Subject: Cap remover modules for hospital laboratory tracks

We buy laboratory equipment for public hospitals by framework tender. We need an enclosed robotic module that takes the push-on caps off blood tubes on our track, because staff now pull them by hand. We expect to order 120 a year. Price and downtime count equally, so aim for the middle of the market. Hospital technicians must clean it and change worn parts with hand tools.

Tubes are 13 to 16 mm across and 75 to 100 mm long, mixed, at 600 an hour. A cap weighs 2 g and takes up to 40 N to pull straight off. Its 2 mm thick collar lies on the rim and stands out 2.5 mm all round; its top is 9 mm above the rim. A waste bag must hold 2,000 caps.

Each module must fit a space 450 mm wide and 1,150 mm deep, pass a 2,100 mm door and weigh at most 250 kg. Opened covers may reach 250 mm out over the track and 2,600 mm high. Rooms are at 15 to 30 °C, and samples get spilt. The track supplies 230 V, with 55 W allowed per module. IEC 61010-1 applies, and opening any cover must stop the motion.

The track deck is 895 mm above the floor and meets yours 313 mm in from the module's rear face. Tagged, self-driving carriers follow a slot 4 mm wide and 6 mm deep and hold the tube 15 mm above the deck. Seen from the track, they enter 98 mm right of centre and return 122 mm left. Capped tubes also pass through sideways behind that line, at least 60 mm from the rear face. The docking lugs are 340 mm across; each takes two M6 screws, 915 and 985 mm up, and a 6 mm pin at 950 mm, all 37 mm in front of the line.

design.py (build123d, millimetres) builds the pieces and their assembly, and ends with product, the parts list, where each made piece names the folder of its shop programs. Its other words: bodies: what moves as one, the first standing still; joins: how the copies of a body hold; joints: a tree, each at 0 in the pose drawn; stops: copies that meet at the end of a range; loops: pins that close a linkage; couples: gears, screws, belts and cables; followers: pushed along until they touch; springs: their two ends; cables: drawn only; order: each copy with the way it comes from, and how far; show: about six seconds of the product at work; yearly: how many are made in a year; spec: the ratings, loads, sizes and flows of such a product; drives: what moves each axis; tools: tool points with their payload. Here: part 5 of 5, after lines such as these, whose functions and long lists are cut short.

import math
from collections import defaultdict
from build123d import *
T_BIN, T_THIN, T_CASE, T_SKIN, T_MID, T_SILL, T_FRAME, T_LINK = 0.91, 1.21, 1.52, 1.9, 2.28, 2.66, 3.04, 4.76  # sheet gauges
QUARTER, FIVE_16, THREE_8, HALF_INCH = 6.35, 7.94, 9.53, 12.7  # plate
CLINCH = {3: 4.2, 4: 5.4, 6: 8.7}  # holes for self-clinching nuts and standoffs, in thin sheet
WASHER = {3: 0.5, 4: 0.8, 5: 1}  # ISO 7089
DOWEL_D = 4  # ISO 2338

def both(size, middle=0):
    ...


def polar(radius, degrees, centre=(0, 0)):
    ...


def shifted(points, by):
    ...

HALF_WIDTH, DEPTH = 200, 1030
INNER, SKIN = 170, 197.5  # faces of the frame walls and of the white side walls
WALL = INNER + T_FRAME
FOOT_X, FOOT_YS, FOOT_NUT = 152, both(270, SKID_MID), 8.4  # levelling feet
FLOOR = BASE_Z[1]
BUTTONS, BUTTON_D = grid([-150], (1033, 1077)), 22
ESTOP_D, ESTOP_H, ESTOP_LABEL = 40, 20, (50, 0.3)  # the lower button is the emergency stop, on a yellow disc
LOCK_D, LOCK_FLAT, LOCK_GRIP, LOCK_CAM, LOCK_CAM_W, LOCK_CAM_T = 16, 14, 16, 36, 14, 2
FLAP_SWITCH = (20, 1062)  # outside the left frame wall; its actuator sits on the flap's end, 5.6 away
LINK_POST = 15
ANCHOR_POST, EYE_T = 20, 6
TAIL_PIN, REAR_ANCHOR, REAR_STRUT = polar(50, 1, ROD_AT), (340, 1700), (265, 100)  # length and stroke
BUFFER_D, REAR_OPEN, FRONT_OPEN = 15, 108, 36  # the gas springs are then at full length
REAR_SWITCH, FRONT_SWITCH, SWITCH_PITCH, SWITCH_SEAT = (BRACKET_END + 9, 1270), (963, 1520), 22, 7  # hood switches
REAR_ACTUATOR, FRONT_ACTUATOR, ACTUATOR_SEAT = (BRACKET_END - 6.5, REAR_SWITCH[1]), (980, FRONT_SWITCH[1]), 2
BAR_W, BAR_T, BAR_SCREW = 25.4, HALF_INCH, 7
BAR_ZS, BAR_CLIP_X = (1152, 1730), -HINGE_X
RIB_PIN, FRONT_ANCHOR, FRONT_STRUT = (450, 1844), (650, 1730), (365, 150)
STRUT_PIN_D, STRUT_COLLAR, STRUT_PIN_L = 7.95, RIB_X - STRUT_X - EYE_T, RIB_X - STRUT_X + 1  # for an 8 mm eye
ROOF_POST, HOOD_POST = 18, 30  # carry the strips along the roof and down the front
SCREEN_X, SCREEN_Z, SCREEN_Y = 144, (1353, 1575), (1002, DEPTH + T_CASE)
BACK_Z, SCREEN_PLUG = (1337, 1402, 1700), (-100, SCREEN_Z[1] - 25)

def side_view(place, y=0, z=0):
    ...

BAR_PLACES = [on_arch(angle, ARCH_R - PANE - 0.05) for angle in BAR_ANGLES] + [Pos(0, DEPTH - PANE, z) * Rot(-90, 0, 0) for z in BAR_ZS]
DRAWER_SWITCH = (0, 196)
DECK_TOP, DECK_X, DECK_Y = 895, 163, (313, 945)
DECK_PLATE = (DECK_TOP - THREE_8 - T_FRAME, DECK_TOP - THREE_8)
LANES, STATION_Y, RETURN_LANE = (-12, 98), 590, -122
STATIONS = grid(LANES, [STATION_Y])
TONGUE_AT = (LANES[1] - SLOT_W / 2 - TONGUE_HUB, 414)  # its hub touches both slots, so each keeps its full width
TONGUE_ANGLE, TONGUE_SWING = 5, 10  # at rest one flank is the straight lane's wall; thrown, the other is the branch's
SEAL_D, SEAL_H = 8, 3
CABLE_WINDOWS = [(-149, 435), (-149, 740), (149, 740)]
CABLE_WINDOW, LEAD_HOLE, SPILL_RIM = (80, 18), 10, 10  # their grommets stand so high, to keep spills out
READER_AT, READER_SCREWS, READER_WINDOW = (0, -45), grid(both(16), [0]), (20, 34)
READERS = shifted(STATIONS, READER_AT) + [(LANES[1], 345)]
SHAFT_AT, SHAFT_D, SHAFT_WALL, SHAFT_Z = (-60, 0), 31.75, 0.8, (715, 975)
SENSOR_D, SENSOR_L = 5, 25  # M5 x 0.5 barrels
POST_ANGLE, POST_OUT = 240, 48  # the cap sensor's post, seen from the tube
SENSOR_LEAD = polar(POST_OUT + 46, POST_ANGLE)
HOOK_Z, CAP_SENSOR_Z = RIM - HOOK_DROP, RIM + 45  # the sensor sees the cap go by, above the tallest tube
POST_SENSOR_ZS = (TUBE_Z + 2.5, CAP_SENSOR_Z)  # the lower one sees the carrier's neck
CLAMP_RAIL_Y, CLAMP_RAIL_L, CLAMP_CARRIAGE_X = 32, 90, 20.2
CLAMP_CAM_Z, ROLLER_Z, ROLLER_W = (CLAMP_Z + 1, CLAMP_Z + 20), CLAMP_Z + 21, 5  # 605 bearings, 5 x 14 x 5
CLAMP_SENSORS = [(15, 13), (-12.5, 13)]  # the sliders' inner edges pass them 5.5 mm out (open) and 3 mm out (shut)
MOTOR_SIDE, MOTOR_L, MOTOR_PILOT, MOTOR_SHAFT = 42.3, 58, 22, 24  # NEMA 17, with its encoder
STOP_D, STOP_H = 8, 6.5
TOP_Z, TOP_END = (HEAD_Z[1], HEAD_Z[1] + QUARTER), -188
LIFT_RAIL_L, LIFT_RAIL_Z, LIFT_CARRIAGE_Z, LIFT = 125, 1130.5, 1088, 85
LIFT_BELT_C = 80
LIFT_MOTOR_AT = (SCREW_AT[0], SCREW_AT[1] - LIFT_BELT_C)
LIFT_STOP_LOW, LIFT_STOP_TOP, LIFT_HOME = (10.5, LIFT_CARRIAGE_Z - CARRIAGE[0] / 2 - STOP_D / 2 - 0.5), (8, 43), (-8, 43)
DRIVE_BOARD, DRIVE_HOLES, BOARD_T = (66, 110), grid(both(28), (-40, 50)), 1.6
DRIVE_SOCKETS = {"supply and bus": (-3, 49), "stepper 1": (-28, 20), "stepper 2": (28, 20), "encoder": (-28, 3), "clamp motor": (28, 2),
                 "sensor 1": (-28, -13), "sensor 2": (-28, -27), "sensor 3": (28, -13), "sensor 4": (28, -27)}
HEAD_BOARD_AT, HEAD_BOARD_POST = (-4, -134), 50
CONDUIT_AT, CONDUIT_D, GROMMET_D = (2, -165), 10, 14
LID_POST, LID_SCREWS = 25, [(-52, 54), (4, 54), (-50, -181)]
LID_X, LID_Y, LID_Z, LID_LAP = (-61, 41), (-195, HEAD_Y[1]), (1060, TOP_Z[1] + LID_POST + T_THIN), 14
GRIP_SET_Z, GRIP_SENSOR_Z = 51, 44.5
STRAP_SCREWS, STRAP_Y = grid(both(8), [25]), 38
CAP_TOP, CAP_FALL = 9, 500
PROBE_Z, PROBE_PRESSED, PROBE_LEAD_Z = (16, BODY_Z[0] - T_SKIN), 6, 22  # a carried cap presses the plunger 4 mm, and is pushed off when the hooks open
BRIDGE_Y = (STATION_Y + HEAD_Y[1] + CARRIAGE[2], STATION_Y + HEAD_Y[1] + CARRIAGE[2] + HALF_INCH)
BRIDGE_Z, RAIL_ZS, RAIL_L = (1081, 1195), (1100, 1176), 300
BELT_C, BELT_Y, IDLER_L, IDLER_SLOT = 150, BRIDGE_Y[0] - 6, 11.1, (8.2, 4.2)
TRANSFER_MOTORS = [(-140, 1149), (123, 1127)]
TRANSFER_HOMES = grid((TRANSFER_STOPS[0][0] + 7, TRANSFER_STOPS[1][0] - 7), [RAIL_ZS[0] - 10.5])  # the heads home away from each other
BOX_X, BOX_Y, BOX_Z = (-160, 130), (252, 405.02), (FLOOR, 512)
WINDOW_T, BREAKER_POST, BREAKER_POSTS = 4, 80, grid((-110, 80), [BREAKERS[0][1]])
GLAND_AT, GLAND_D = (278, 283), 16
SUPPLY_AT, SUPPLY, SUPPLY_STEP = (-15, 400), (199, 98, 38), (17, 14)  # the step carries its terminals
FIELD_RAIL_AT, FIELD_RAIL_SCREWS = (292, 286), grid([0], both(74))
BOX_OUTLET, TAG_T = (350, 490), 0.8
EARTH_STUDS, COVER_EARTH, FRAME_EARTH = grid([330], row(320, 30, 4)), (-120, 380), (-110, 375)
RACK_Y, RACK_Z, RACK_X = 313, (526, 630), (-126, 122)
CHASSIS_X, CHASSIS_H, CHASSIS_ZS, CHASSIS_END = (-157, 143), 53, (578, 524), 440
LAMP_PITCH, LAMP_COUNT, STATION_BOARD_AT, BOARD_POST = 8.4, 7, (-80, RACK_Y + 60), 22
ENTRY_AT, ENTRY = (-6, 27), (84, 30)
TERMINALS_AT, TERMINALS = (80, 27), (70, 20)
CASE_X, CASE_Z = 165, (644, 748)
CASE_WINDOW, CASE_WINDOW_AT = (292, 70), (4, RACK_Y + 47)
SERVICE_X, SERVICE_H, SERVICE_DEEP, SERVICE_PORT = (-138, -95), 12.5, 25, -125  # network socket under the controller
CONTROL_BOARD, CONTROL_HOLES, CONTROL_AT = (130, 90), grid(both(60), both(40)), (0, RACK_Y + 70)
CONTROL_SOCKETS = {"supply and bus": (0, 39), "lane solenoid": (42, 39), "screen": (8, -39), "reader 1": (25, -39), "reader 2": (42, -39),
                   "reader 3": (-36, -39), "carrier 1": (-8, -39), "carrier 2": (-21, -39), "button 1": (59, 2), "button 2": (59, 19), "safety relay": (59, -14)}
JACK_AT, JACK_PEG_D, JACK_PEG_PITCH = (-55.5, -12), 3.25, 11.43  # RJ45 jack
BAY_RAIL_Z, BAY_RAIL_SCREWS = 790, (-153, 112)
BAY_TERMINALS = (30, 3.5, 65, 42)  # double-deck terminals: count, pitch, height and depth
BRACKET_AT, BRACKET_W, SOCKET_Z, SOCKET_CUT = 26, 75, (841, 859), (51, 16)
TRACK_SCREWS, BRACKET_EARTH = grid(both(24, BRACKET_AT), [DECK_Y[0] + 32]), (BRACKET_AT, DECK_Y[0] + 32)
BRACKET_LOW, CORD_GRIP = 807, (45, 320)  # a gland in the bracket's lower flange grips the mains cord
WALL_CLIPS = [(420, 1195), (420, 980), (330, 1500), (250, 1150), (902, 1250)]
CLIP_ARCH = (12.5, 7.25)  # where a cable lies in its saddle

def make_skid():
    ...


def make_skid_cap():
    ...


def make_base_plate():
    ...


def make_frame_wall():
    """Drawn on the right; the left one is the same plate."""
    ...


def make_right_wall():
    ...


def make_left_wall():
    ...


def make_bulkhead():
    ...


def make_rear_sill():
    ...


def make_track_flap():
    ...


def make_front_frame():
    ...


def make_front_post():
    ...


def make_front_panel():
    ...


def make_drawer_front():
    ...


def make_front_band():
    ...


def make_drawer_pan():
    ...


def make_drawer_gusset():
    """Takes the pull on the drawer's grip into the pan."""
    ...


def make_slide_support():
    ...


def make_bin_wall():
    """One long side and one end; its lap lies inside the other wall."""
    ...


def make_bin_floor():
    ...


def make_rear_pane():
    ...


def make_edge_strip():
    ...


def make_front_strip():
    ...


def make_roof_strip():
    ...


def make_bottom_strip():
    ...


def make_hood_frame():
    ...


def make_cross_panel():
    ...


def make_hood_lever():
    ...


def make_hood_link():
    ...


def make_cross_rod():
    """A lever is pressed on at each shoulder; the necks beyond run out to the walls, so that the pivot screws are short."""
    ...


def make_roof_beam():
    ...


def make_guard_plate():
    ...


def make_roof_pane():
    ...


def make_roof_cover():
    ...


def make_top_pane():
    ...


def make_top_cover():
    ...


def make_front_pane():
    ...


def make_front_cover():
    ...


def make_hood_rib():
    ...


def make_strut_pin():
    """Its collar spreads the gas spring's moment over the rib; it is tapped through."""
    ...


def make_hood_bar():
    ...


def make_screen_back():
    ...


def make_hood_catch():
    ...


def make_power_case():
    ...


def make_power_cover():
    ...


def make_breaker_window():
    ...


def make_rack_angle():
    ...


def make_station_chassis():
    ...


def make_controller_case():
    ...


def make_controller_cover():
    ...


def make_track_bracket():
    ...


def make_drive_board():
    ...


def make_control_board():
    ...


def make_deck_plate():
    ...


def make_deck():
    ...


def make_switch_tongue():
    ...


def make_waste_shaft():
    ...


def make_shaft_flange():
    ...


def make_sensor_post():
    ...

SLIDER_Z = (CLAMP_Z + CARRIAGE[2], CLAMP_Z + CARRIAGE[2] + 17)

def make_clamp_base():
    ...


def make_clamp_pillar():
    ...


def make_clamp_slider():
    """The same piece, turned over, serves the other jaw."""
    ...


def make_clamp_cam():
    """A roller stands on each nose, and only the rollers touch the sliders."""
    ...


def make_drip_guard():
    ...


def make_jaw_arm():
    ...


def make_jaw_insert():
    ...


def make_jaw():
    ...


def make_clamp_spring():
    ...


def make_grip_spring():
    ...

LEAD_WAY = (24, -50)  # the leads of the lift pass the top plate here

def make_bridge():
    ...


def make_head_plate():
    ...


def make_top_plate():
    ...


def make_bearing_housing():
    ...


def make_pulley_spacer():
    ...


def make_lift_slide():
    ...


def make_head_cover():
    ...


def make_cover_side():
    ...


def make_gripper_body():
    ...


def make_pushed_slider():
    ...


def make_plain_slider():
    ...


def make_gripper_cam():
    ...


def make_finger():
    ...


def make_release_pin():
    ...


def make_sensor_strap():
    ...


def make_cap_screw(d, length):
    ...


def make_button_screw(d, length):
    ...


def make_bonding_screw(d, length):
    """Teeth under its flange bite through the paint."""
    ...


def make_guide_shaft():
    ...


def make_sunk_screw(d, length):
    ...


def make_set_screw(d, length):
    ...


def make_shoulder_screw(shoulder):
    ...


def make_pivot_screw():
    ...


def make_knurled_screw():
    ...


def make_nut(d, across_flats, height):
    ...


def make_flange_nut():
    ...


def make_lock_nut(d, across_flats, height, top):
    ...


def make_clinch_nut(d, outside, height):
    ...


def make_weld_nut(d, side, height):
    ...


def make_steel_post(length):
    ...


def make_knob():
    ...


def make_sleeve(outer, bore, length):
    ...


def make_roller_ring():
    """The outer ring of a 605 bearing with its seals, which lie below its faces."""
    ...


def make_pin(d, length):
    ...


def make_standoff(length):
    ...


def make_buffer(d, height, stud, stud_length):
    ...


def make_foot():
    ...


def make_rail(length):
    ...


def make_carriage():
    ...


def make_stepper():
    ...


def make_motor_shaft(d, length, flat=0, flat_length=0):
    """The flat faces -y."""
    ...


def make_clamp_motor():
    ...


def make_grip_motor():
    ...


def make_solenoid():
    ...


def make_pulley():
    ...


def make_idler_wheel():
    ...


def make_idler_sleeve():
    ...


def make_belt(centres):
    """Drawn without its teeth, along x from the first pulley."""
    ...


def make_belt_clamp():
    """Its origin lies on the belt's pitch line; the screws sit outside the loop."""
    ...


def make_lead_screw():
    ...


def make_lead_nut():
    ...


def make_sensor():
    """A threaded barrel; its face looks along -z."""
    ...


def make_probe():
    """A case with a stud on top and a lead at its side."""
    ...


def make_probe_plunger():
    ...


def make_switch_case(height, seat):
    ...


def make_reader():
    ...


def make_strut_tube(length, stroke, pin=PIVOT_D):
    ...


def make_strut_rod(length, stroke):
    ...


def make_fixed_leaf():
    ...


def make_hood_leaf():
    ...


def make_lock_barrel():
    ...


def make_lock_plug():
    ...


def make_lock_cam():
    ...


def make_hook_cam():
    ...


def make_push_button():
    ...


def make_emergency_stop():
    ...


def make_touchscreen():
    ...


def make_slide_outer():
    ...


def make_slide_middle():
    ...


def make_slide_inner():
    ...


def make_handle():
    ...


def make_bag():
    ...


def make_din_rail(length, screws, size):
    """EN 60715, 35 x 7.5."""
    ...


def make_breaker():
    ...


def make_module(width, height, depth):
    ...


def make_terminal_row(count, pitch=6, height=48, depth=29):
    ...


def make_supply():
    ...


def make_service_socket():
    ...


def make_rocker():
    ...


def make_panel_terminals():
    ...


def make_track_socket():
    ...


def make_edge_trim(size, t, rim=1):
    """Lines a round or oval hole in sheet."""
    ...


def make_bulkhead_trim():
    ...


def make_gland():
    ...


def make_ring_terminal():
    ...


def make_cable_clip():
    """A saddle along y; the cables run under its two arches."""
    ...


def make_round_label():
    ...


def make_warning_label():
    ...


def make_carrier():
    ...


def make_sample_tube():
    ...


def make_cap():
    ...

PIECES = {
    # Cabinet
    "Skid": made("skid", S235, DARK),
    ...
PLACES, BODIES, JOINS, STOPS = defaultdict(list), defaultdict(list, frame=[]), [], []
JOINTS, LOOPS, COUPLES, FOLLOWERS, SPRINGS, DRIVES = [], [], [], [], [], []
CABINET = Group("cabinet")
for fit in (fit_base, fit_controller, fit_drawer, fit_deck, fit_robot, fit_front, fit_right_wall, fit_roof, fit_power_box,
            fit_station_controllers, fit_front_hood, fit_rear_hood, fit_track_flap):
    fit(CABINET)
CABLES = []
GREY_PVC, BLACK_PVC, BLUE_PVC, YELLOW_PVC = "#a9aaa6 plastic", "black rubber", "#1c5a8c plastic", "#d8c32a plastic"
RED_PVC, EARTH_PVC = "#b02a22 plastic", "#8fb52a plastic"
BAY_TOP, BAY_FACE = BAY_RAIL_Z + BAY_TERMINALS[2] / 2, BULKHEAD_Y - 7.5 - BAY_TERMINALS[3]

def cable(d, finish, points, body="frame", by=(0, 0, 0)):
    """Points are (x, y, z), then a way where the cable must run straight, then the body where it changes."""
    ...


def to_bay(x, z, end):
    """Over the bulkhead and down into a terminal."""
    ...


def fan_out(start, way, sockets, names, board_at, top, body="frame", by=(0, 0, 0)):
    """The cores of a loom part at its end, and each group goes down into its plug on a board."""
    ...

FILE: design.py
def wire_power_box():
    terminals = (SUPPLY_AT[0] + (SUPPLY[0] - SUPPLY_STEP[0]) / 2, BOX_Y[1] - T_CASE - SUPPLY_STEP[1])
    cable(8, GREY_PVC, [(*CORD_GRIP, SOCKET_Z[0] + 1, "-Z"), (*CORD_GRIP, BRACKET_LOW - 8, "-Z"), (52, 303, 773), (67, 265, 752), (80, 237, 708), (75, 235, 640), (72, 235, 510), (54, 235, 398), (50, 232, 282),
                        (33, 235, 192), (-6, 235, 128), (-73, 235, 106), (-141, 235, 136), (-182, 237, 183), (-206, 250, 230), (-207, 272, 271),
                        (-180, *GLAND_AT, "+X"), (-150, *GLAND_AT, "+X")])
    for x, finish in ((-81, "#6b4226 plastic"), (-63, BLUE_PVC)):
        cable(2.5, finish, [(-150, *GLAND_AT, "+X"), (-108, 286, 310), (x, 295, 282, "-Z")])
    cable(2.5, EARTH_PVC, [(20, 330, 850, "+Y"), (22, 360, 851), (24, 376, 866), (BRACKET_EARTH[0], BRACKET_EARTH[1] + 16, DECK_PLATE[0] - 3.7, "-Y")])
    incoming, *onward = [(-156.5, y - 16, z) for y, z in EARTH_STUDS]
    cable(2.5, EARTH_PVC, [(-150, *GLAND_AT, "+X"), (-134, 292, 305), (*incoming, "+Y")])
    for tag, rest in zip(onward, ([(-132, 335, 290), (-148, 368, 175), (FRAME_EARTH[0] - 16, FRAME_EARTH[1], FLOOR + 3.7, "+X")],
                                  [(-60, 335, 400), (58, 348, 402), (*terminals, 402, "+Y")],
                                  [(-146, 330, 470), (COVER_EARTH[0] - 16, COVER_EARTH[1], BOX_Z[1] - 3.7, "+X")])):
        cable(2.5, EARTH_PVC, [(*tag, "-Y"), (-142, 300, tag[2]), *rest])
    cable(5, BLACK_PVC, [(-72, 295, 194, "-Z"), (-100, 305, 166), (-141, 272, 165, "-Y")])
    cable(5, BLACK_PVC, [(-141, 272, 178, "+Y"), (-135, 340, 230), (-40, 345, 310), (62, 345, 370), (*terminals, 385, "+Y")])
    cable(5, RED_PVC, [(*terminals, 420, "-Y"), (68, 330, 392), (43, 295, 282, "-Z")])
    cable(4, RED_PVC, [(43, 295, 194, "-Z"), (14, 295, 170), (-15, 295, 198, "+Z")])
    cable(4, RED_PVC, [(52, 295, 194, "-Z"), (72, 285, 176), (80, 280, 250), (40, 280, 318), (-15, 295, 278, "-Z")])  # the logic's pair joins the loom
    cable(7, "#c4c4c0 plastic", [(-15, 295, 278, "+Z"), (10, 310, 430), (100, *BOX_OUTLET, "+X"), (132, *BOX_OUTLET, "+X"), (158, 330, 465), (158, 300, 410), (156, 292, 353, "-Z")])
    cable(7, "#c4c4c0 plastic", [(150, 280, 353, "+Z"), (156, 285, 480), (150, 272, 560), (113, 297, CHASSIS_ZS[0] + TERMINALS_AT[1] - 6, "+Y")])
    for z, finish, tip in ((300, BLACK_PVC, (231, 270, 269)), (290, "white plastic", (208, 265, 221)), (270, BLACK_PVC, (186, 255, 205))):  # to the track
        cable(3, finish, [(166.5, 280, z, "+X"), (190, 274, z - 6), tip])
    cable(3, BLACK_PVC, [(156, 280, 219, "-Z"), (171, 275, 160), (150, 280, 150), (146, 290, 219, "+Z")])


def wire_bay():
    upper, lower, face = CHASSIS_ZS[0] + ENTRY_AT[1], CHASSIS_ZS[1] + ENTRY_AT[1], BAY_FACE
    breakout, hub = (-38, 373), (20, 383, 712)
    for z in CHASSIS_ZS:
        fan_out((*breakout, z + ENTRY_AT[1] + 10), "-X", DRIVE_SOCKETS, [name for name in DRIVE_SOCKETS if name != "stepper 2"], STATION_BOARD_AT, z + BOARD_POST + BOARD_T)
    fan_out(hub, "-Z", CONTROL_SOCKETS, CONTROL_SOCKETS, CONTROL_AT, CASE_Z[0] + BOARD_POST + BOARD_T)
    cable(11, "#8f9192 plastic", [(-80, face, 802, "-Y"), (-88, 360, 822), (-66, 305, 822), (-34, 285, 780), (-44, 285, 715), (-27, 280, 665), (15, 255, 628), (44, 256, 580), (52, 297, lower + 4, "+Y")])
    cable(11, "#8f9192 plastic", [(102, 297, upper, "-Y"), (118, 258, 640), (133, 280, 705), (130, 295, 765), (95, 360, 795), (75, face, 780, "+Y")])
    cable(12, "#b9b88a plastic", [(*breakout, upper + 10, "+X"), (-22, 335, upper), (-14, 305, upper), (18, 272, 618), (75, 275, 655), (105, 285, 703)])
    cable(12, "#9a9b90 plastic", [(*breakout, lower + 10, "+X"), (-22, 335, lower), (-14, 305, lower), (8, 270, 545), (42, 254, 524), (78, 258, 532), (80, 297, lower, "+Y")])
    for x in (0, 12):
        cable(6, YELLOW_PVC, [(102 + x / 2, 285, 700), (132 + x, 285, 761), (150 + x, 285, 815), (142 + x, 300, 860), (130 + x, 350, 864), (114 + x, 400, 856),
                              (111 + x, 420, BAY_TOP, "-Z")])
        cable(5, BLUE_PVC, [(34 + x, 330, 850, "+Y"), (72 + x, 352, 866), (84 + x, 305, 868), (100 + x, 285, 815), (112 + x, 285, 720), (90 + x, 270, 650), (80 + x, 297, upper + 6, "+Y")])
    cable(5, BLUE_PVC, [(14, 298, 846, "-Y"), (14, 280, 808), (25, 285, 760), (55, 290, 738), (70, 315, 772), (50, 360, 755), (*hub, "-Z")])
    cable(6, GREY_PVC, [(-125, 362.5, 808, "-Y"), (-150, 315, 840), (-135, 288, 868), (-85, 290, 857), (-40, 335, 852), (-15, 358, 850), (5, 330, 850, "-Y")])
    cable(5, BLACK_PVC, [(-125, 362.5, 772, "-Y"), (-105, 335, 785), (-100, 350, 745), (-104, 366, 700), (-68, CONTROL_AT[1] + JACK_AT[1], 674, "+X")])
    cable(8, BLACK_PVC, [(30, face, 778, "-Y"), (24, 384, 755), (*hub, "-Z")])
    cable(5, BLACK_PVC, [(112, face, 772, "-Y"), (114, 388, 774), (133.75, 372, 778, "+X")])  # the stop circuit
    port = CASE_Z[0] - SERVICE_H / 2
    cable(3, GREY_PVC, [(SERVICE_PORT, RACK_Y + SERVICE_DEEP, port, "+Y"), (-145, 364, port - 2), (-163, 376, port), (-167.5, 385, 660, "+Z"), (-167.5, 392, 760, "+Z"),
                        (-147, 400, 785, "+X")])
    cable(3, BLACK_PVC, [(145, 352.5, 772, "-Y"), (160, 300, 740), (168, 285, 685), (195, 285, 620), (186, 285, 590), (165, 285, 610), (150, 275, 630), (113, 297, upper, "+Y")])


def wire_head(n):
    head, lift, by = f"transfer {n}", f"lift {n}", (*STATIONS[n - 1], 0)
    top, socket_ = TOP_Z[0] - HEAD_BOARD_POST, (LIFT_MOTOR_AT[1], TOP_Z[0] - 49)
    to_motor, to_switch, to_gripper = (-4, -100, top + 24), (20, -80, top + 30), (26, -92, top + 22)
    for start, way, names in (((*CONDUIT_AT, top + 34), "-Z", ["supply and bus"]), (to_motor, "-Y", ["stepper 1", "encoder"]), (to_switch, "-Y", ["sensor 1"]),
                              (to_gripper, "-Y", ["stepper 2", "sensor 2", "sensor 3", "sensor 4"])):
        fan_out(start, way, DRIVE_SOCKETS, names, HEAD_BOARD_AT, top, head, by)
    cable(4, BLACK_PVC, [(*to_motor, "+Y"), (12, -80, top + 18), (16, -62, top + 6), (2, *socket_, "-X"), (LIFT_MOTOR_AT[0] + 23.15, *socket_, "-X")], head, by)
    cable(3, BLACK_PVC, [(*to_switch, "+Y"), (*LEAD_WAY, 1190, "+Z"), (*LEAD_WAY, 1205, "+Z"), (15, -10, 1221), (14, 60, 1216), (11, 78, 1232, "+Z"),
                         (-6, 78, 1248, "-X"), (-24, 78, 1232, "-Z"), (-22, 66, 1220), (-13, 52, 1224), (*LIFT_HOME, 1215, "-Z")], head, by)  # its slack stands up in a loop
    cable(4, BLACK_PVC, [(*to_gripper, "+Y"), (26, -70, top + 14), (27, -60, 1130, "-Z"), (27, -35, 1062, "+Y", lift), (26, -12, 1085), (14, 0, 1098, "-X")], head, by)
    plug = (14, -6, 1092, "+X")
    cable(3, BLACK_PVC, [plug, (20, -28, 1070), (10, -48, 1042), (0, -38.5, HOOK_Z + GRIP_SENSOR_Z, "+Y")], lift, by)
    cable(3, BLACK_PVC, [plug, (24, 15, 1070), (22, 34, 1020), (12, 54, 997), (0, STRAP_Y + 5, HOOK_Z - 1, "-Y")], lift, by)
    cable(3, BLACK_PVC, [plug, (19, -28, 1060), (10, -30, 1020), (0, -16, HOOK_Z + PROBE_LEAD_Z, "+Y"), (0, -6, HOOK_Z + PROBE_LEAD_Z, "+Y")], lift, by)


def wire_station(n):
    x, side = LANES[n - 1], 2 * n - 3
    motor, home, row_x = TRANSFER_MOTORS[n - 1], TRANSFER_HOMES[n - 1], (-48, 70)[n - 1]
    window, wall, behind = side * CABLE_WINDOWS[-1][0], side * (INNER - 10), BRIDGE_Y[1] + 49
    cable(6, GREY_PVC, [(motor[0], behind, motor[1] - 23.15, "-Z"), (window, behind, 905, "-Z"), (window, behind, 878, "-Z"), (wall, 690, 848, "-Y"), (wall, 560, 848, "-Y")]
          + to_bay(side * 112, 862, row_x + side * 14))
    cable(3, BLACK_PVC, [(home[0], BRIDGE_Y[0] + 23, home[1], "+Y"), ((home[0] + window) / 2, 745, 1020), (window, 752, 905, "-Z"), (window, 752, 875, "-Z"), (wall, 700, 840, "-Y"),
                         (wall, 560, 840, "-Y")] + to_bay(side * 108, 854, row_x + side * 8))
    cable(4, BLACK_PVC, [(x, STATION_Y - 40, 745, "-Y"), (x, 505, 790), *to_bay(x - 12, 848, row_x)])
    for k, (dx, dy) in enumerate(CLAMP_SENSORS):
        lane = x + (26, -30)[k]
        cable(3, BLACK_PVC, [(x + dx, STATION_Y + dy, SLIDER_Z[0] - 1 - SENSOR_L, "-Z"), (lane, STATION_Y - 15, 808, "-Y"), (lane, 520, 815)] + to_bay(x - 16, 844, row_x - 3 - 3 * k))
    cable(3, BLACK_PVC, [(x, STATION_Y + READER_AT[1] - 15, DECK_PLATE[0] - 5, "-Y")] + to_bay(x - 8, 868, row_x + 4))
    start, bend = (polar(POST_OUT + out, POST_ANGLE, STATIONS[n - 1]) for out in (15, 34))
    for k, z in enumerate(POST_SENSOR_ZS):
        hole = shifted([SENSOR_LEAD], (x + 3.2 * k - 1.6, STATION_Y))[0]
        cable(3, BLACK_PVC, [(*start, z), (*bend, z - 2), (*hole, z - 14 - 30 * k, "-Z"), (*hole, 875, "-Z")] + to_bay(hole[0], 852, row_x - 10 - 4 * k))

def wire_chamber():
    wall, window, clip_y = CLIP_ARCH[1] - INNER, CABLE_WINDOWS[0][0], WALL_CLIPS[0][0]
    arches = ([(-8, 428, 1292), (-22, 431, 1337), (-54, 432, 1353), (-90, 432, 1334), (-128, 432, 1288)],
              [(94, 421, 1275), (80, 414, 1320), (44, 408, 1349), (-4, 407, 1342), (-62, 407, 1322), (-120, 407, 1283)])
    for n, (station, arch, y) in enumerate(zip(STATIONS, arches, both(CLIP_ARCH[0], clip_y)[::-1]), 1):
        entry = shifted([CONDUIT_AT], station)[0]
        cable(CONDUIT_D, BLACK_PVC, [(*entry, TOP_Z[0] - HEAD_BOARD_POST + 34, "+Z"), (*entry, LID_Z[1] + 6, "+Z"), *arch[:n + 1], (*arch[n + 1], "frame"), *arch[n + 2:], (wall + 8, y, 1245),
                                     (wall, y, 1205, "-Z"), (wall, y, 970, "-Z"), (window, y, 900, "-Z"), (window, y, 880, "-Z"), (-130, y + 4, 853), (-105, 436, 851), (-88, 440, BAY_TOP, "-Z")],
              f"transfer {n}")
    x = BAR_CLIP_X + CLIP_ARCH[0]
    saddles = [(x, *side_view(place, y, -BAR_T - CLIP_ARCH[1])) for place in BAR_PLACES[2::-1] for y in (6, -6)]
    down = [(window, 455, 905, "-Z"), (window, 455, 878, "-Z"), (-115, 450, 855), (-77, 445, 848), (-62, 442, BAY_TOP, "-Z")]
    cable(5, BLACK_PVC, [(SCREEN_PLUG[0], SCREEN_Y[0], SCREEN_PLUG[1], "-Y"), (-104, 972, 1590), (x, 992, 1745), *saddles, (x, 182, 1790), (-118, 200, 1715, "frame"),
                         (-125, 275, 1630), (wall, 317.5, 1520, "-Z"), (wall, 317.5, 1480, "-Z"), (wall, 455, 1330), (wall, 458, 1000)] + down, "front hood")
    cable(3, BLACK_PVC, [(-164, REAR_SWITCH[0], REAR_SWITCH[1] - 18, "-Z"), (-165, 85, 1222), (-165, 205, 1200), (wall, 237.5, 1165, "-Z"), (wall, 237.5, 1138, "-Z"), (-166, 300, 1060), (-160, 380, 960), (window, 400, 900, "-Z"), (window, 400, 878, "-Z"),
                         (-110, 405, 860), (-70, 425, 850), (-56, 436, BAY_TOP, "-Z")])
    cable(3, BLACK_PVC, [(-WALL - 6, FLAP_SWITCH[0], FLAP_SWITCH[1] - 18, "-Z"), (-165, 23, 1028, "+X"), (-150, 40, 1035), (-151, 70, 1050, "+Y"), (-150, 180, 1150), (-152, 235, 1198, "+Y"),
                         (wall, 262.5, 1165, "-Z"), (wall, 262.5, 1138, "-Z"), (-158, 310, 1062), (-153, 385, 960), (window + 3.5, 400, 908, "-Z"), (window + 3.5, 400, 878, "-Z"),
                         (-106, 410, 857), (-64, 430, 848), (-50, 442, BAY_TOP, "-Z")])  # the flap's switch
    forward = [(-158, 958, 900, "-Z"), (-158, 900, 830, "-Y"), (-158, 560, 830, "-Y")]
    cable(3, BLACK_PVC, [(-164, FRONT_SWITCH[0], FRONT_SWITCH[1] - 18, "-Z"), (-165, 925, 1440), (wall, 914.5, 1265, "-Z"), (wall, 914.5, 1235, "-Z"), (-165, 918, 1130), (-163, 955, 980)] + forward + to_bay(-100, 846, -70))
    for k, (x, z) in enumerate(BUTTONS):
        cable(4, GREY_PVC, [(x, DEPTH - 30, z, "-Y"), (x, 982, z, "-Y"), (x + 6 * k, 958, z - 40), (x + 6 * k, 958, 900, "-Z"), (x + 6 * k, 900, 822, "-Y"), (x + 6 * k, 560, 822, "-Y")]
              + to_bay(-90, 850, -76 - 5 * k))
    cable(3, BLACK_PVC, [(DRAWER_SWITCH[0] + 18, 468, DRAWER_SWITCH[1], "+X"), (45, 468, 240, "+Z"), (45, 472, 825, "+Z"), (45, 458, 848, "-Y"), (45, 440, BAY_TOP, "-Z")])
    cable(3, BLACK_PVC, [(*TONGUE_AT, DECK_PLATE[0] - 22, "-Z"), (82, 438, BAY_TOP, "-Z")])
    x, y = READERS[-1]
    cable(3, BLACK_PVC, [(x, y + 15, DECK_PLATE[0] - 5, "+Y"), (x + 2, 385, 858), (x + 4, 420, BAY_TOP, "-Z")])


wire_power_box()
wire_bay()
wire_chamber()
for number in (1, 2):
    wire_head(number)
    wire_station(number)


def copies(name, piece):
    return [place * piece for place in PLACES[name]]


if __name__ == "__main__":
    assembly = Compound(children=[
        *copies("Skid", make_skid()),  # Skid
        *copies("Skid cap", make_skid_cap()),  # Skid cap
        *copies("Base plate", make_base_plate()),  # Base plate
        *copies("Frame wall", make_frame_wall()),  # Frame wall
        *copies("Right wall", make_right_wall()),  # Right wall
        *copies("Left wall", make_left_wall()),  # Left wall
        *copies("Bulkhead", make_bulkhead()),  # Bulkhead
        *copies("Rear sill", make_rear_sill()),  # Rear sill
        *copies("Track flap", make_track_flap()),  # Track flap
        *copies("Front frame", make_front_frame()),  # Front frame
        *copies("Front post", make_front_post()),  # Front post
        *copies("Front panel", make_front_panel()),  # Front panel
        *copies("Front band", make_front_band()),  # Front band
        *copies("Drawer front", make_drawer_front()),  # Drawer front
        *copies("Drawer pan", make_drawer_pan()),  # Drawer pan
        *copies("Drawer gusset", make_drawer_gusset()),  # Drawer gusset
        *copies("Slide support", make_slide_support()),  # Slide support
        *copies("Bin wall", make_bin_wall()),  # Bin wall
        *copies("Bin floor", make_bin_floor()),  # Bin floor
        *copies("Rear pane", make_rear_pane()),  # Rear pane
        *copies("Edge strip", make_edge_strip()),  # Edge strip
        *copies("Bottom strip", make_bottom_strip()),  # Bottom strip
        *copies("Front strip", make_front_strip()),  # Front strip
        *copies("Roof strip", make_roof_strip()),  # Roof strip
        *copies("Hood frame", make_hood_frame()),  # Hood frame
        *copies("Cross panel", make_cross_panel()),  # Cross panel
        *copies("Hood lever", make_hood_lever()),  # Hood lever
        *copies("Hood link", make_hood_link()),  # Hood link
        *copies("Cross rod", make_cross_rod()),  # Cross rod
        *copies("Roof beam", make_roof_beam()),  # Roof beam
        *copies("Guard plate", make_guard_plate()),  # Guard plate
        *copies("Roof pane", make_roof_pane()),  # Roof pane
        *copies("Roof cover", make_roof_cover()),  # Roof cover
        *copies("Top pane", make_top_pane()),  # Top pane
        *copies("Top cover", make_top_cover()),  # Top cover
        *copies("Front pane", make_front_pane()),  # Front pane
        *copies("Front cover", make_front_cover()),  # Front cover
        *copies("Hood rib", make_hood_rib()),  # Hood rib
        *copies("Strut pin", make_strut_pin()),  # Strut pin
        *copies("Hood bar", make_hood_bar()),  # Hood bar
        *copies("Screen back", make_screen_back()),  # Screen back
        *copies("Hood catch", make_hood_catch()),  # Hood catch
        *copies("Power case", make_power_case()),  # Power case
        *copies("Power cover", make_power_cover()),  # Power cover
        *copies("Breaker window", make_breaker_window()),  # Breaker window
        *copies("Rack angle", make_rack_angle()),  # Rack angle
        *copies("Station chassis", make_station_chassis()),  # Station chassis
        *copies("Controller case", make_controller_case()),  # Controller case
        *copies("Controller cover", make_controller_cover()),  # Controller cover
        *copies("Track bracket", make_track_bracket()),  # Track bracket
        *copies("Drive board", make_drive_board()),  # Drive board
        *copies("Control board", make_control_board()),  # Control board
        *copies("Deck plate", make_deck_plate()),  # Deck plate
        *copies("Deck", make_deck()),  # Deck
        *copies("Switch tongue", make_switch_tongue()),  # Switch tongue
        *copies("Waste shaft", make_waste_shaft()),  # Waste shaft
        *copies("Shaft flange", make_shaft_flange()),  # Shaft flange
        *copies("Sensor post", make_sensor_post()),  # Sensor post
        *copies("Clamp base", make_clamp_base()),  # Clamp base
        *copies("Clamp pillar", make_clamp_pillar()),  # Clamp pillar
        *copies("Clamp slider", make_clamp_slider()),  # Clamp slider
        *copies("Clamp cam", make_clamp_cam()),  # Clamp cam
        *copies("Clamp spring", make_clamp_spring()),  # Clamp spring
        *copies("Drip guard", make_drip_guard()),  # Drip guard
        *copies("Jaw arm", make_jaw_arm()),  # Jaw arm
        *copies("Jaw insert", make_jaw_insert()),  # Jaw insert
        *copies("Jaw", make_jaw()),  # Jaw
        *copies("Bridge", make_bridge()),  # Bridge
        *copies("Head plate", make_head_plate()),  # Head plate
        *copies("Top plate", make_top_plate()),  # Top plate
        *copies("Bearing housing", make_bearing_housing()),  # Bearing housing
        *copies("Pulley spacer", make_pulley_spacer()),  # Pulley spacer
        *copies("Lift slide", make_lift_slide()),  # Lift slide
        *copies("Head cover", make_head_cover()),  # Head cover
        *copies("Cover side", make_cover_side()),  # Cover side
        *copies("Gripper body", make_gripper_body()),  # Gripper body
        *copies("Pushed slider", make_pushed_slider()),  # Pushed slider
        *copies("Plain slider", make_plain_slider()),  # Plain slider
        *copies("Gripper cam", make_gripper_cam()),  # Gripper cam
        *copies("Grip spring", make_grip_spring()),  # Grip spring
        *copies("Finger", make_finger()),  # Finger
        *copies("Release pin", make_release_pin()),  # Release pin
        *copies("Sensor strap", make_sensor_strap()),  # Sensor strap
        *copies("Stepper", make_stepper()),  # Stepper
        *copies("Stepper shaft", make_motor_shaft(5, MOTOR_SHAFT, 4.5, 15)),  # Stepper shaft
        *copies("Clamp motor", make_clamp_motor()),  # Clamp motor
        *copies("Clamp motor shaft", make_motor_shaft(8, 20, 7, 15)),  # Clamp motor shaft
        *copies("Gripper motor", make_grip_motor()),  # Gripper motor
        *copies("Gripper motor shaft", make_motor_shaft(6, 15, 5.5, 12)),  # Gripper motor shaft
        *copies("Lane solenoid", make_solenoid()),  # Lane solenoid
        *copies("Lane solenoid shaft", make_motor_shaft(3, DECK_TOP - DECK_PLATE[0])),  # Lane solenoid shaft
        *copies("Transfer rail", make_rail(RAIL_L)),  # Transfer rail
        *copies("Transfer carriage", make_carriage()),  # Transfer carriage
        *copies("Lift rail", make_rail(LIFT_RAIL_L)),  # Lift rail
        *copies("Lift carriage", make_carriage()),  # Lift carriage
        *copies("Clamp rail", make_rail(CLAMP_RAIL_L)),  # Clamp rail
        *copies("Clamp carriage", make_carriage()),  # Clamp carriage
        *copies("Pulley", make_pulley()),  # Pulley
        *copies("Idler sleeve", make_idler_sleeve()),  # Idler sleeve
        *copies("Idler wheel", make_idler_wheel()),  # Idler wheel
        *copies("Transfer belt", make_belt(BELT_C)),  # Transfer belt
        *copies("Lift belt", make_belt(LIFT_BELT_C)),  # Lift belt
        *copies("Belt clamp", make_belt_clamp()),  # Belt clamp
        *copies("Lead screw", make_lead_screw()),  # Lead screw
        *copies("Lead nut", make_lead_nut()),  # Lead nut
        *copies("Bearing outer ring", make_sleeve(16, 8.7, 5)),  # Bearing outer ring
        *copies("Bearing inner ring", make_sleeve(8.5, 5, 5)),  # Bearing inner ring
        *copies("Roller outer ring", make_roller_ring()),  # Roller outer ring
        *copies("Roller inner ring", make_sleeve(7.8, 5, ROLLER_W)),  # Roller inner ring
        *copies("Guide shaft", make_guide_shaft()),  # Guide shaft
        *copies("Shaft seal", make_sleeve(SEAL_D, 3, SEAL_H)),  # Shaft seal
        *copies("End buffer", make_buffer(STOP_D, STOP_H, 3, 6)),  # End buffer
        *copies("Levelling foot", make_foot()),  # Levelling foot
        *copies("Slide cabinet rail", make_slide_outer()),  # Slide cabinet rail
        *copies("Slide middle rail", make_slide_middle()),  # Slide middle rail
        *copies("Slide drawer rail", make_slide_inner()),  # Slide drawer rail
        *copies("Bin handle", make_handle()),  # Bin handle
        *copies("Waste bag", make_bag()),  # Waste bag
        *copies("Hinge roof leaf", make_fixed_leaf()),  # Hinge roof leaf
        *copies("Hinge hood leaf", make_hood_leaf()),  # Hinge hood leaf
        *copies("Rear gas spring tube", make_strut_tube(*REAR_STRUT)),  # Rear gas spring tube
        *copies("Rear gas spring rod", make_strut_rod(*REAR_STRUT)),  # Rear gas spring rod
        *copies("Front gas spring tube", make_strut_tube(*FRONT_STRUT, round(STRUT_PIN_D))),  # Front gas spring tube
        *copies("Front gas spring rod", make_strut_rod(*FRONT_STRUT)),  # Front gas spring rod
        *copies("Rear buffer", make_buffer(BUFFER_D, 12, 4, 10)),  # Rear buffer
        *copies("Front buffer", make_buffer(BUFFER_D, 15, 4, 10)),  # Front buffer
        *copies("Lock barrel", make_lock_barrel()),  # Lock barrel
        *copies("Lock plug", make_lock_plug()),  # Lock plug
        *copies("Lock nut", make_nut(LOCK_D, 19, 2.5)),  # Lock nut
        *copies("Lock cam", make_lock_cam()),  # Lock cam
        *copies("Hook cam", make_hook_cam()),  # Hook cam
        *copies("Blue label", make_round_label()),  # Blue label
        *copies("Orange label", make_warning_label()),  # Orange label
        *copies("Yellow label", make_warning_label()),  # Yellow label
        *copies("Power supply", make_supply()),  # Power supply
        *copies("Mains breaker", make_breaker()),  # Mains breaker
        *copies("Output breaker", make_breaker()),  # Output breaker
        *copies("Contactor", make_module(36, 80, 58)),  # Contactor
        *copies("Mains switch", make_rocker()),  # Mains switch
        *copies("Cable gland", make_gland()),  # Cable gland
        *copies("Gland nut", make_nut(GLAND_D, 22, 5)),  # Gland nut
        *copies("Earth tag", make_ring_terminal()),  # Earth tag
        *copies("Breaker rail", make_din_rail(220, both(95), 5)),  # Breaker rail
        *copies("Bay rail", make_din_rail(324, BAY_RAIL_SCREWS, 4)),  # Bay rail
        *copies("Field rail", make_din_rail(160, both(FIELD_RAIL_SCREWS[1][1]), 3)),  # Field rail
        *copies("Terminal row 6", make_terminal_row(6)),  # Terminal row 6
        *copies("Terminal row 16", make_terminal_row(16)),  # Terminal row 16
        *copies("Terminal row 60", make_terminal_row(*BAY_TERMINALS)),  # Terminal row 60
        *copies("Service socket", make_service_socket()),  # Service socket
        *copies("Network switch", make_module(44, 70, 90)),  # Network switch
        *copies("Safety relay", make_module(22.5, 70, 100)),  # Safety relay
        *copies("Panel terminals", make_panel_terminals()),  # Panel terminals
        *copies("Track socket", make_track_socket()),  # Track socket
        *copies("Entry trim", make_edge_trim(ENTRY, T_CASE)),  # Entry trim
        *copies("Controller trim", make_edge_trim(CASE_WINDOW, T_CASE)),  # Controller trim
        *copies("Bulkhead trim", make_bulkhead_trim()),  # Bulkhead trim
        *copies("Cover grommet", make_edge_trim((GROMMET_D, GROMMET_D), T_THIN)),  # Cover grommet
        *copies("Case grommet", make_edge_trim((GROMMET_D, GROMMET_D), T_CASE)),  # Case grommet
        *copies("Frame grommet", make_edge_trim((GROMMET_D, GROMMET_D), T_MID)),  # Frame grommet
        *copies("Plate grommet", make_edge_trim((GROMMET_D, GROMMET_D), QUARTER)),  # Plate grommet
        *copies("Deck grommet", make_edge_trim((LEAD_HOLE, LEAD_HOLE), DECK_TOP - DECK_PLATE[0], SPILL_RIM / 2)),  # Deck grommet
        *copies("Window trim", make_edge_trim(CABLE_WINDOW, DECK_TOP - DECK_PLATE[0], SPILL_RIM)),  # Window trim
        *copies("Cable clip", make_cable_clip()),  # Cable clip
        *copies("Touchscreen", make_touchscreen()),  # Touchscreen
        *copies("Push button", make_push_button()),  # Push button
        *copies("Emergency stop", make_emergency_stop()),  # Emergency stop
        *copies("Stop label", make_sleeve(ESTOP_LABEL[0], BUTTON_D + 0.2, ESTOP_LABEL[1])),  # Stop label
        *copies("Button nut", make_nut(BUTTON_D, 25, 3)),  # Button nut
        *copies("Safety switch", make_switch_case(12, SWITCH_SEAT)),  # Safety switch
        *copies("Coded actuator", make_switch_case(5, ACTUATOR_SEAT)),  # Coded actuator
        *copies("Proximity switch", make_sensor()),  # Proximity switch
        *copies("Light sensor", make_sensor()),  # Light sensor
        *copies("Cap probe", make_probe()),  # Cap probe
        *copies("Probe plunger", make_probe_plunger()),  # Probe plunger
        *copies("Tag reader", make_reader()),  # Tag reader
        *copies("Carrier", make_carrier()),  # Carrier
        *copies("Sample tube", make_sample_tube()),  # Sample tube
        *copies("Cap", make_cap()),  # Cap
        *copies("Clinch standoff", make_sleeve(CLINCH[3], 3, BOARD_POST)),  # Clinch standoff
        *copies("Standoff 18", make_standoff(ROOF_POST)),  # Standoff 18
        *copies("Standoff 25", make_standoff(LID_POST)),  # Standoff 25
        *copies("Standoff 30", make_standoff(HOOD_POST)),  # Standoff 30
        *copies("Standoff 50", make_standoff(HEAD_BOARD_POST)),  # Standoff 50
        *copies("Link post", make_steel_post(LINK_POST)),  # Link post
        *copies("Anchor post", make_steel_post(ANCHOR_POST)),  # Anchor post
        *copies("Rail post", make_steel_post(BREAKER_POST)),  # Rail post
        *copies("Spacer 3", make_sleeve(12, 6.4, 3)),  # Spacer 3
        *copies("Spacer 5", make_sleeve(12, 6.4, 5)),  # Spacer 5
        *copies("Spacer 22", make_sleeve(12, 5.3, 22)),  # Spacer 22
        *copies("Shoulder screw 6x8", make_shoulder_screw(8)),  # Shoulder screw 6x8
        *copies("Shoulder screw 6x10", make_shoulder_screw(10)),  # Shoulder screw 6x10
        *copies("Pivot screw M5x35", make_pivot_screw()),  # Pivot screw M5x35
        *copies("Nut M5", make_nut(5, 8, 4.7)),  # Nut M5
        *copies("Knurled screw M3x16", make_knurled_screw()),  # Knurled screw M3x16
        *copies("Dowel", make_pin(DOWEL_D, 12)),  # Dowel
        *copies("Dowel 4x8", make_pin(DOWEL_D, 8)),  # Dowel 4x8
        *copies("Earth stud M4x8", make_button_screw(4, 8)),  # Earth stud M4x8
        *copies("Earth nut M4", make_flange_nut()),  # Earth nut M4
        *copies("Bonding screw M4x5", make_bonding_screw(4, 5)),  # Bonding screw M4x5
        *copies("Bonding screw M4x8", make_bonding_screw(4, 8)),  # Bonding screw M4x8
        *copies("Bonding screw M5x10", make_bonding_screw(5, 10)),  # Bonding screw M5x10
        *copies("Nut M4", make_nut(4, 7, 3.2)),  # Nut M4
        *copies("Release button", make_knob()),  # Release button
        *copies("Lock nut M3", make_lock_nut(3, 5.5, 2.4, 4)),  # Lock nut M3
        *copies("Lock nut M5", make_lock_nut(5, 8, 4.7, 6.2)),  # Lock nut M5
        *copies("Clinch nut M3", make_clinch_nut(3, 6.3, 1.5)),  # Clinch nut M3
        *copies("Clinch nut M4", make_clinch_nut(4, 7.9, 2)),  # Clinch nut M4
        *copies("Clinch nut M6", make_clinch_nut(6, 11, 4)),  # Clinch nut M6
        *copies("Weld nut M4", make_weld_nut(4, 7, 3.5)),  # Weld nut M4
        *copies("Weld nut M5", make_weld_nut(5, 9, 4.2)),  # Weld nut M5
        *copies("Washer M3", make_sleeve(7, 3.2, WASHER[3])),  # Washer M3
        *copies("Washer M4", make_sleeve(9, 4.3, WASHER[4])),  # Washer M4
        *copies("Washer M5", make_sleeve(10, 5.3, WASHER[5])),  # Washer M5
        *copies("Sensor nut", make_nut(SENSOR_D, 8, 2.5)),  # Sensor nut
        *copies("Nut M10", make_nut(10, 16, FOOT_NUT)),  # Nut M10
        *copies("Black screw M4x8", make_button_screw(4, 8)),  # Black screw M4x8
        *copies("Button screw M3x5", make_button_screw(3, 5)),  # Button screw M3x5
        *copies("Button screw M3x6", make_button_screw(3, 6)),  # Button screw M3x6
        *copies("Button screw M3x8", make_button_screw(3, 8)),  # Button screw M3x8
        *copies("Button screw M3x10", make_button_screw(3, 10)),  # Button screw M3x10
        *copies("Button screw M3x12", make_button_screw(3, 12)),  # Button screw M3x12
        *copies("Button screw M3x30", make_button_screw(3, 30)),  # Button screw M3x30
        *copies("Button screw M4x6", make_button_screw(4, 6)),  # Button screw M4x6
        *copies("Button screw M4x8", make_button_screw(4, 8)),  # Button screw M4x8
        *copies("Button screw M4x10", make_button_screw(4, 10)),  # Button screw M4x10
        *copies("Button screw M4x12", make_button_screw(4, 12)),  # Button screw M4x12
        *copies("Button screw M4x16", make_button_screw(4, 16)),  # Button screw M4x16
        *copies("Button screw M5x8", make_button_screw(5, 8)),  # Button screw M5x8
        *copies("Button screw M5x10", make_button_screw(5, 10)),  # Button screw M5x10
        *copies("Button screw M5x12", make_button_screw(5, 12)),  # Button screw M5x12
        *copies("Cap screw M2x10", make_cap_screw(2, 10)),  # Cap screw M2x10
        *copies("Cap screw M3x8", make_cap_screw(3, 8)),  # Cap screw M3x8
        *copies("Cap screw M3x10", make_cap_screw(3, 10)),  # Cap screw M3x10
        *copies("Cap screw M3x12", make_cap_screw(3, 12)),  # Cap screw M3x12
        *copies("Cap screw M3x16", make_cap_screw(3, 16)),  # Cap screw M3x16
        *copies("Cap screw M3x20", make_cap_screw(3, 20)),  # Cap screw M3x20
        *copies("Cap screw M4x10", make_cap_screw(4, 10)),  # Cap screw M4x10
        *copies("Cap screw M4x12", make_cap_screw(4, 12)),  # Cap screw M4x12
        *copies("Cap screw M4x14", make_cap_screw(4, 14)),  # Cap screw M4x14
        *copies("Cap screw M4x16", make_cap_screw(4, 16)),  # Cap screw M4x16
        *copies("Cap screw M4x20", make_cap_screw(4, 20)),  # Cap screw M4x20
        *copies("Cap screw M5x8", make_cap_screw(5, 8)),  # Cap screw M5x8
        *copies("Countersunk screw M3x8", make_sunk_screw(3, 8)),  # Countersunk screw M3x8
        *copies("Countersunk screw M3x10", make_sunk_screw(3, 10)),  # Countersunk screw M3x10
        *copies("Countersunk screw M3x12", make_sunk_screw(3, 12)),  # Countersunk screw M3x12
        *copies("Countersunk screw M3x16", make_sunk_screw(3, 16)),  # Countersunk screw M3x16
        *copies("Countersunk screw M4x20", make_sunk_screw(4, 20)),  # Countersunk screw M4x20
        *copies("Set screw M3x5", make_set_screw(3, 5)),  # Set screw M3x5
        *copies("Set screw M3x6", make_set_screw(3, 6)),  # Set screw M3x6
        *copies("Set screw M4x10", make_set_screw(4, 10)),  # Set screw M4x10
    ])

product = {
    "name": "Twin-head cap remover for a laboratory track",
    "yearly": 120,
    "pieces": PIECES,
    "bodies": dict(BODIES),
    "joins": JOINS,
    "joints": JOINTS,
    "stops": STOPS,
    "loops": LOOPS,
    "couples": COUPLES,
    "followers": FOLLOWERS,
    "springs": SPRINGS,
    "drives": DRIVES,
    "tools": [{"on": f"Gripper body-{n}", "at": [*station, HOOK_Z], "payload_kg": 4} for n, station in enumerate(STATIONS, 1)],
    "cables": CABLES,
    "order": CABINET.steps,
    "show": [
        {"move": {"lift 1": LIFT, "lift 2": LIFT}, "seconds": 1},
        {"move": {"transfer 1": SHAFT_AT[0], "transfer 2": SHAFT_AT[0]}, "seconds": 0.8},
        {"move": {"lift 1": 10, "lift 2": 10}, "seconds": 0.8},
        {"move": {"gripper 1": 75, "gripper 2": 75}, "seconds": 0.4},
        {"move": {"cap 1": CAP_FALL, "cap 2": CAP_FALL, "cap probe 1": PROBE_PRESSED, "cap probe 2": PROBE_PRESSED}, "seconds": 0.6},
        {"move": {"lift 1": LIFT, "lift 2": LIFT, "tube clamp 1": 72, "tube clamp 2": 72, "lane switch": TONGUE_SWING}, "seconds": 1},
    ],
    "spec": {"size": [2 * HALF_WIDTH, DEPTH + ESTOP_H, 1880], "grams": 212000, "volts": 230, "watts": 55},
}
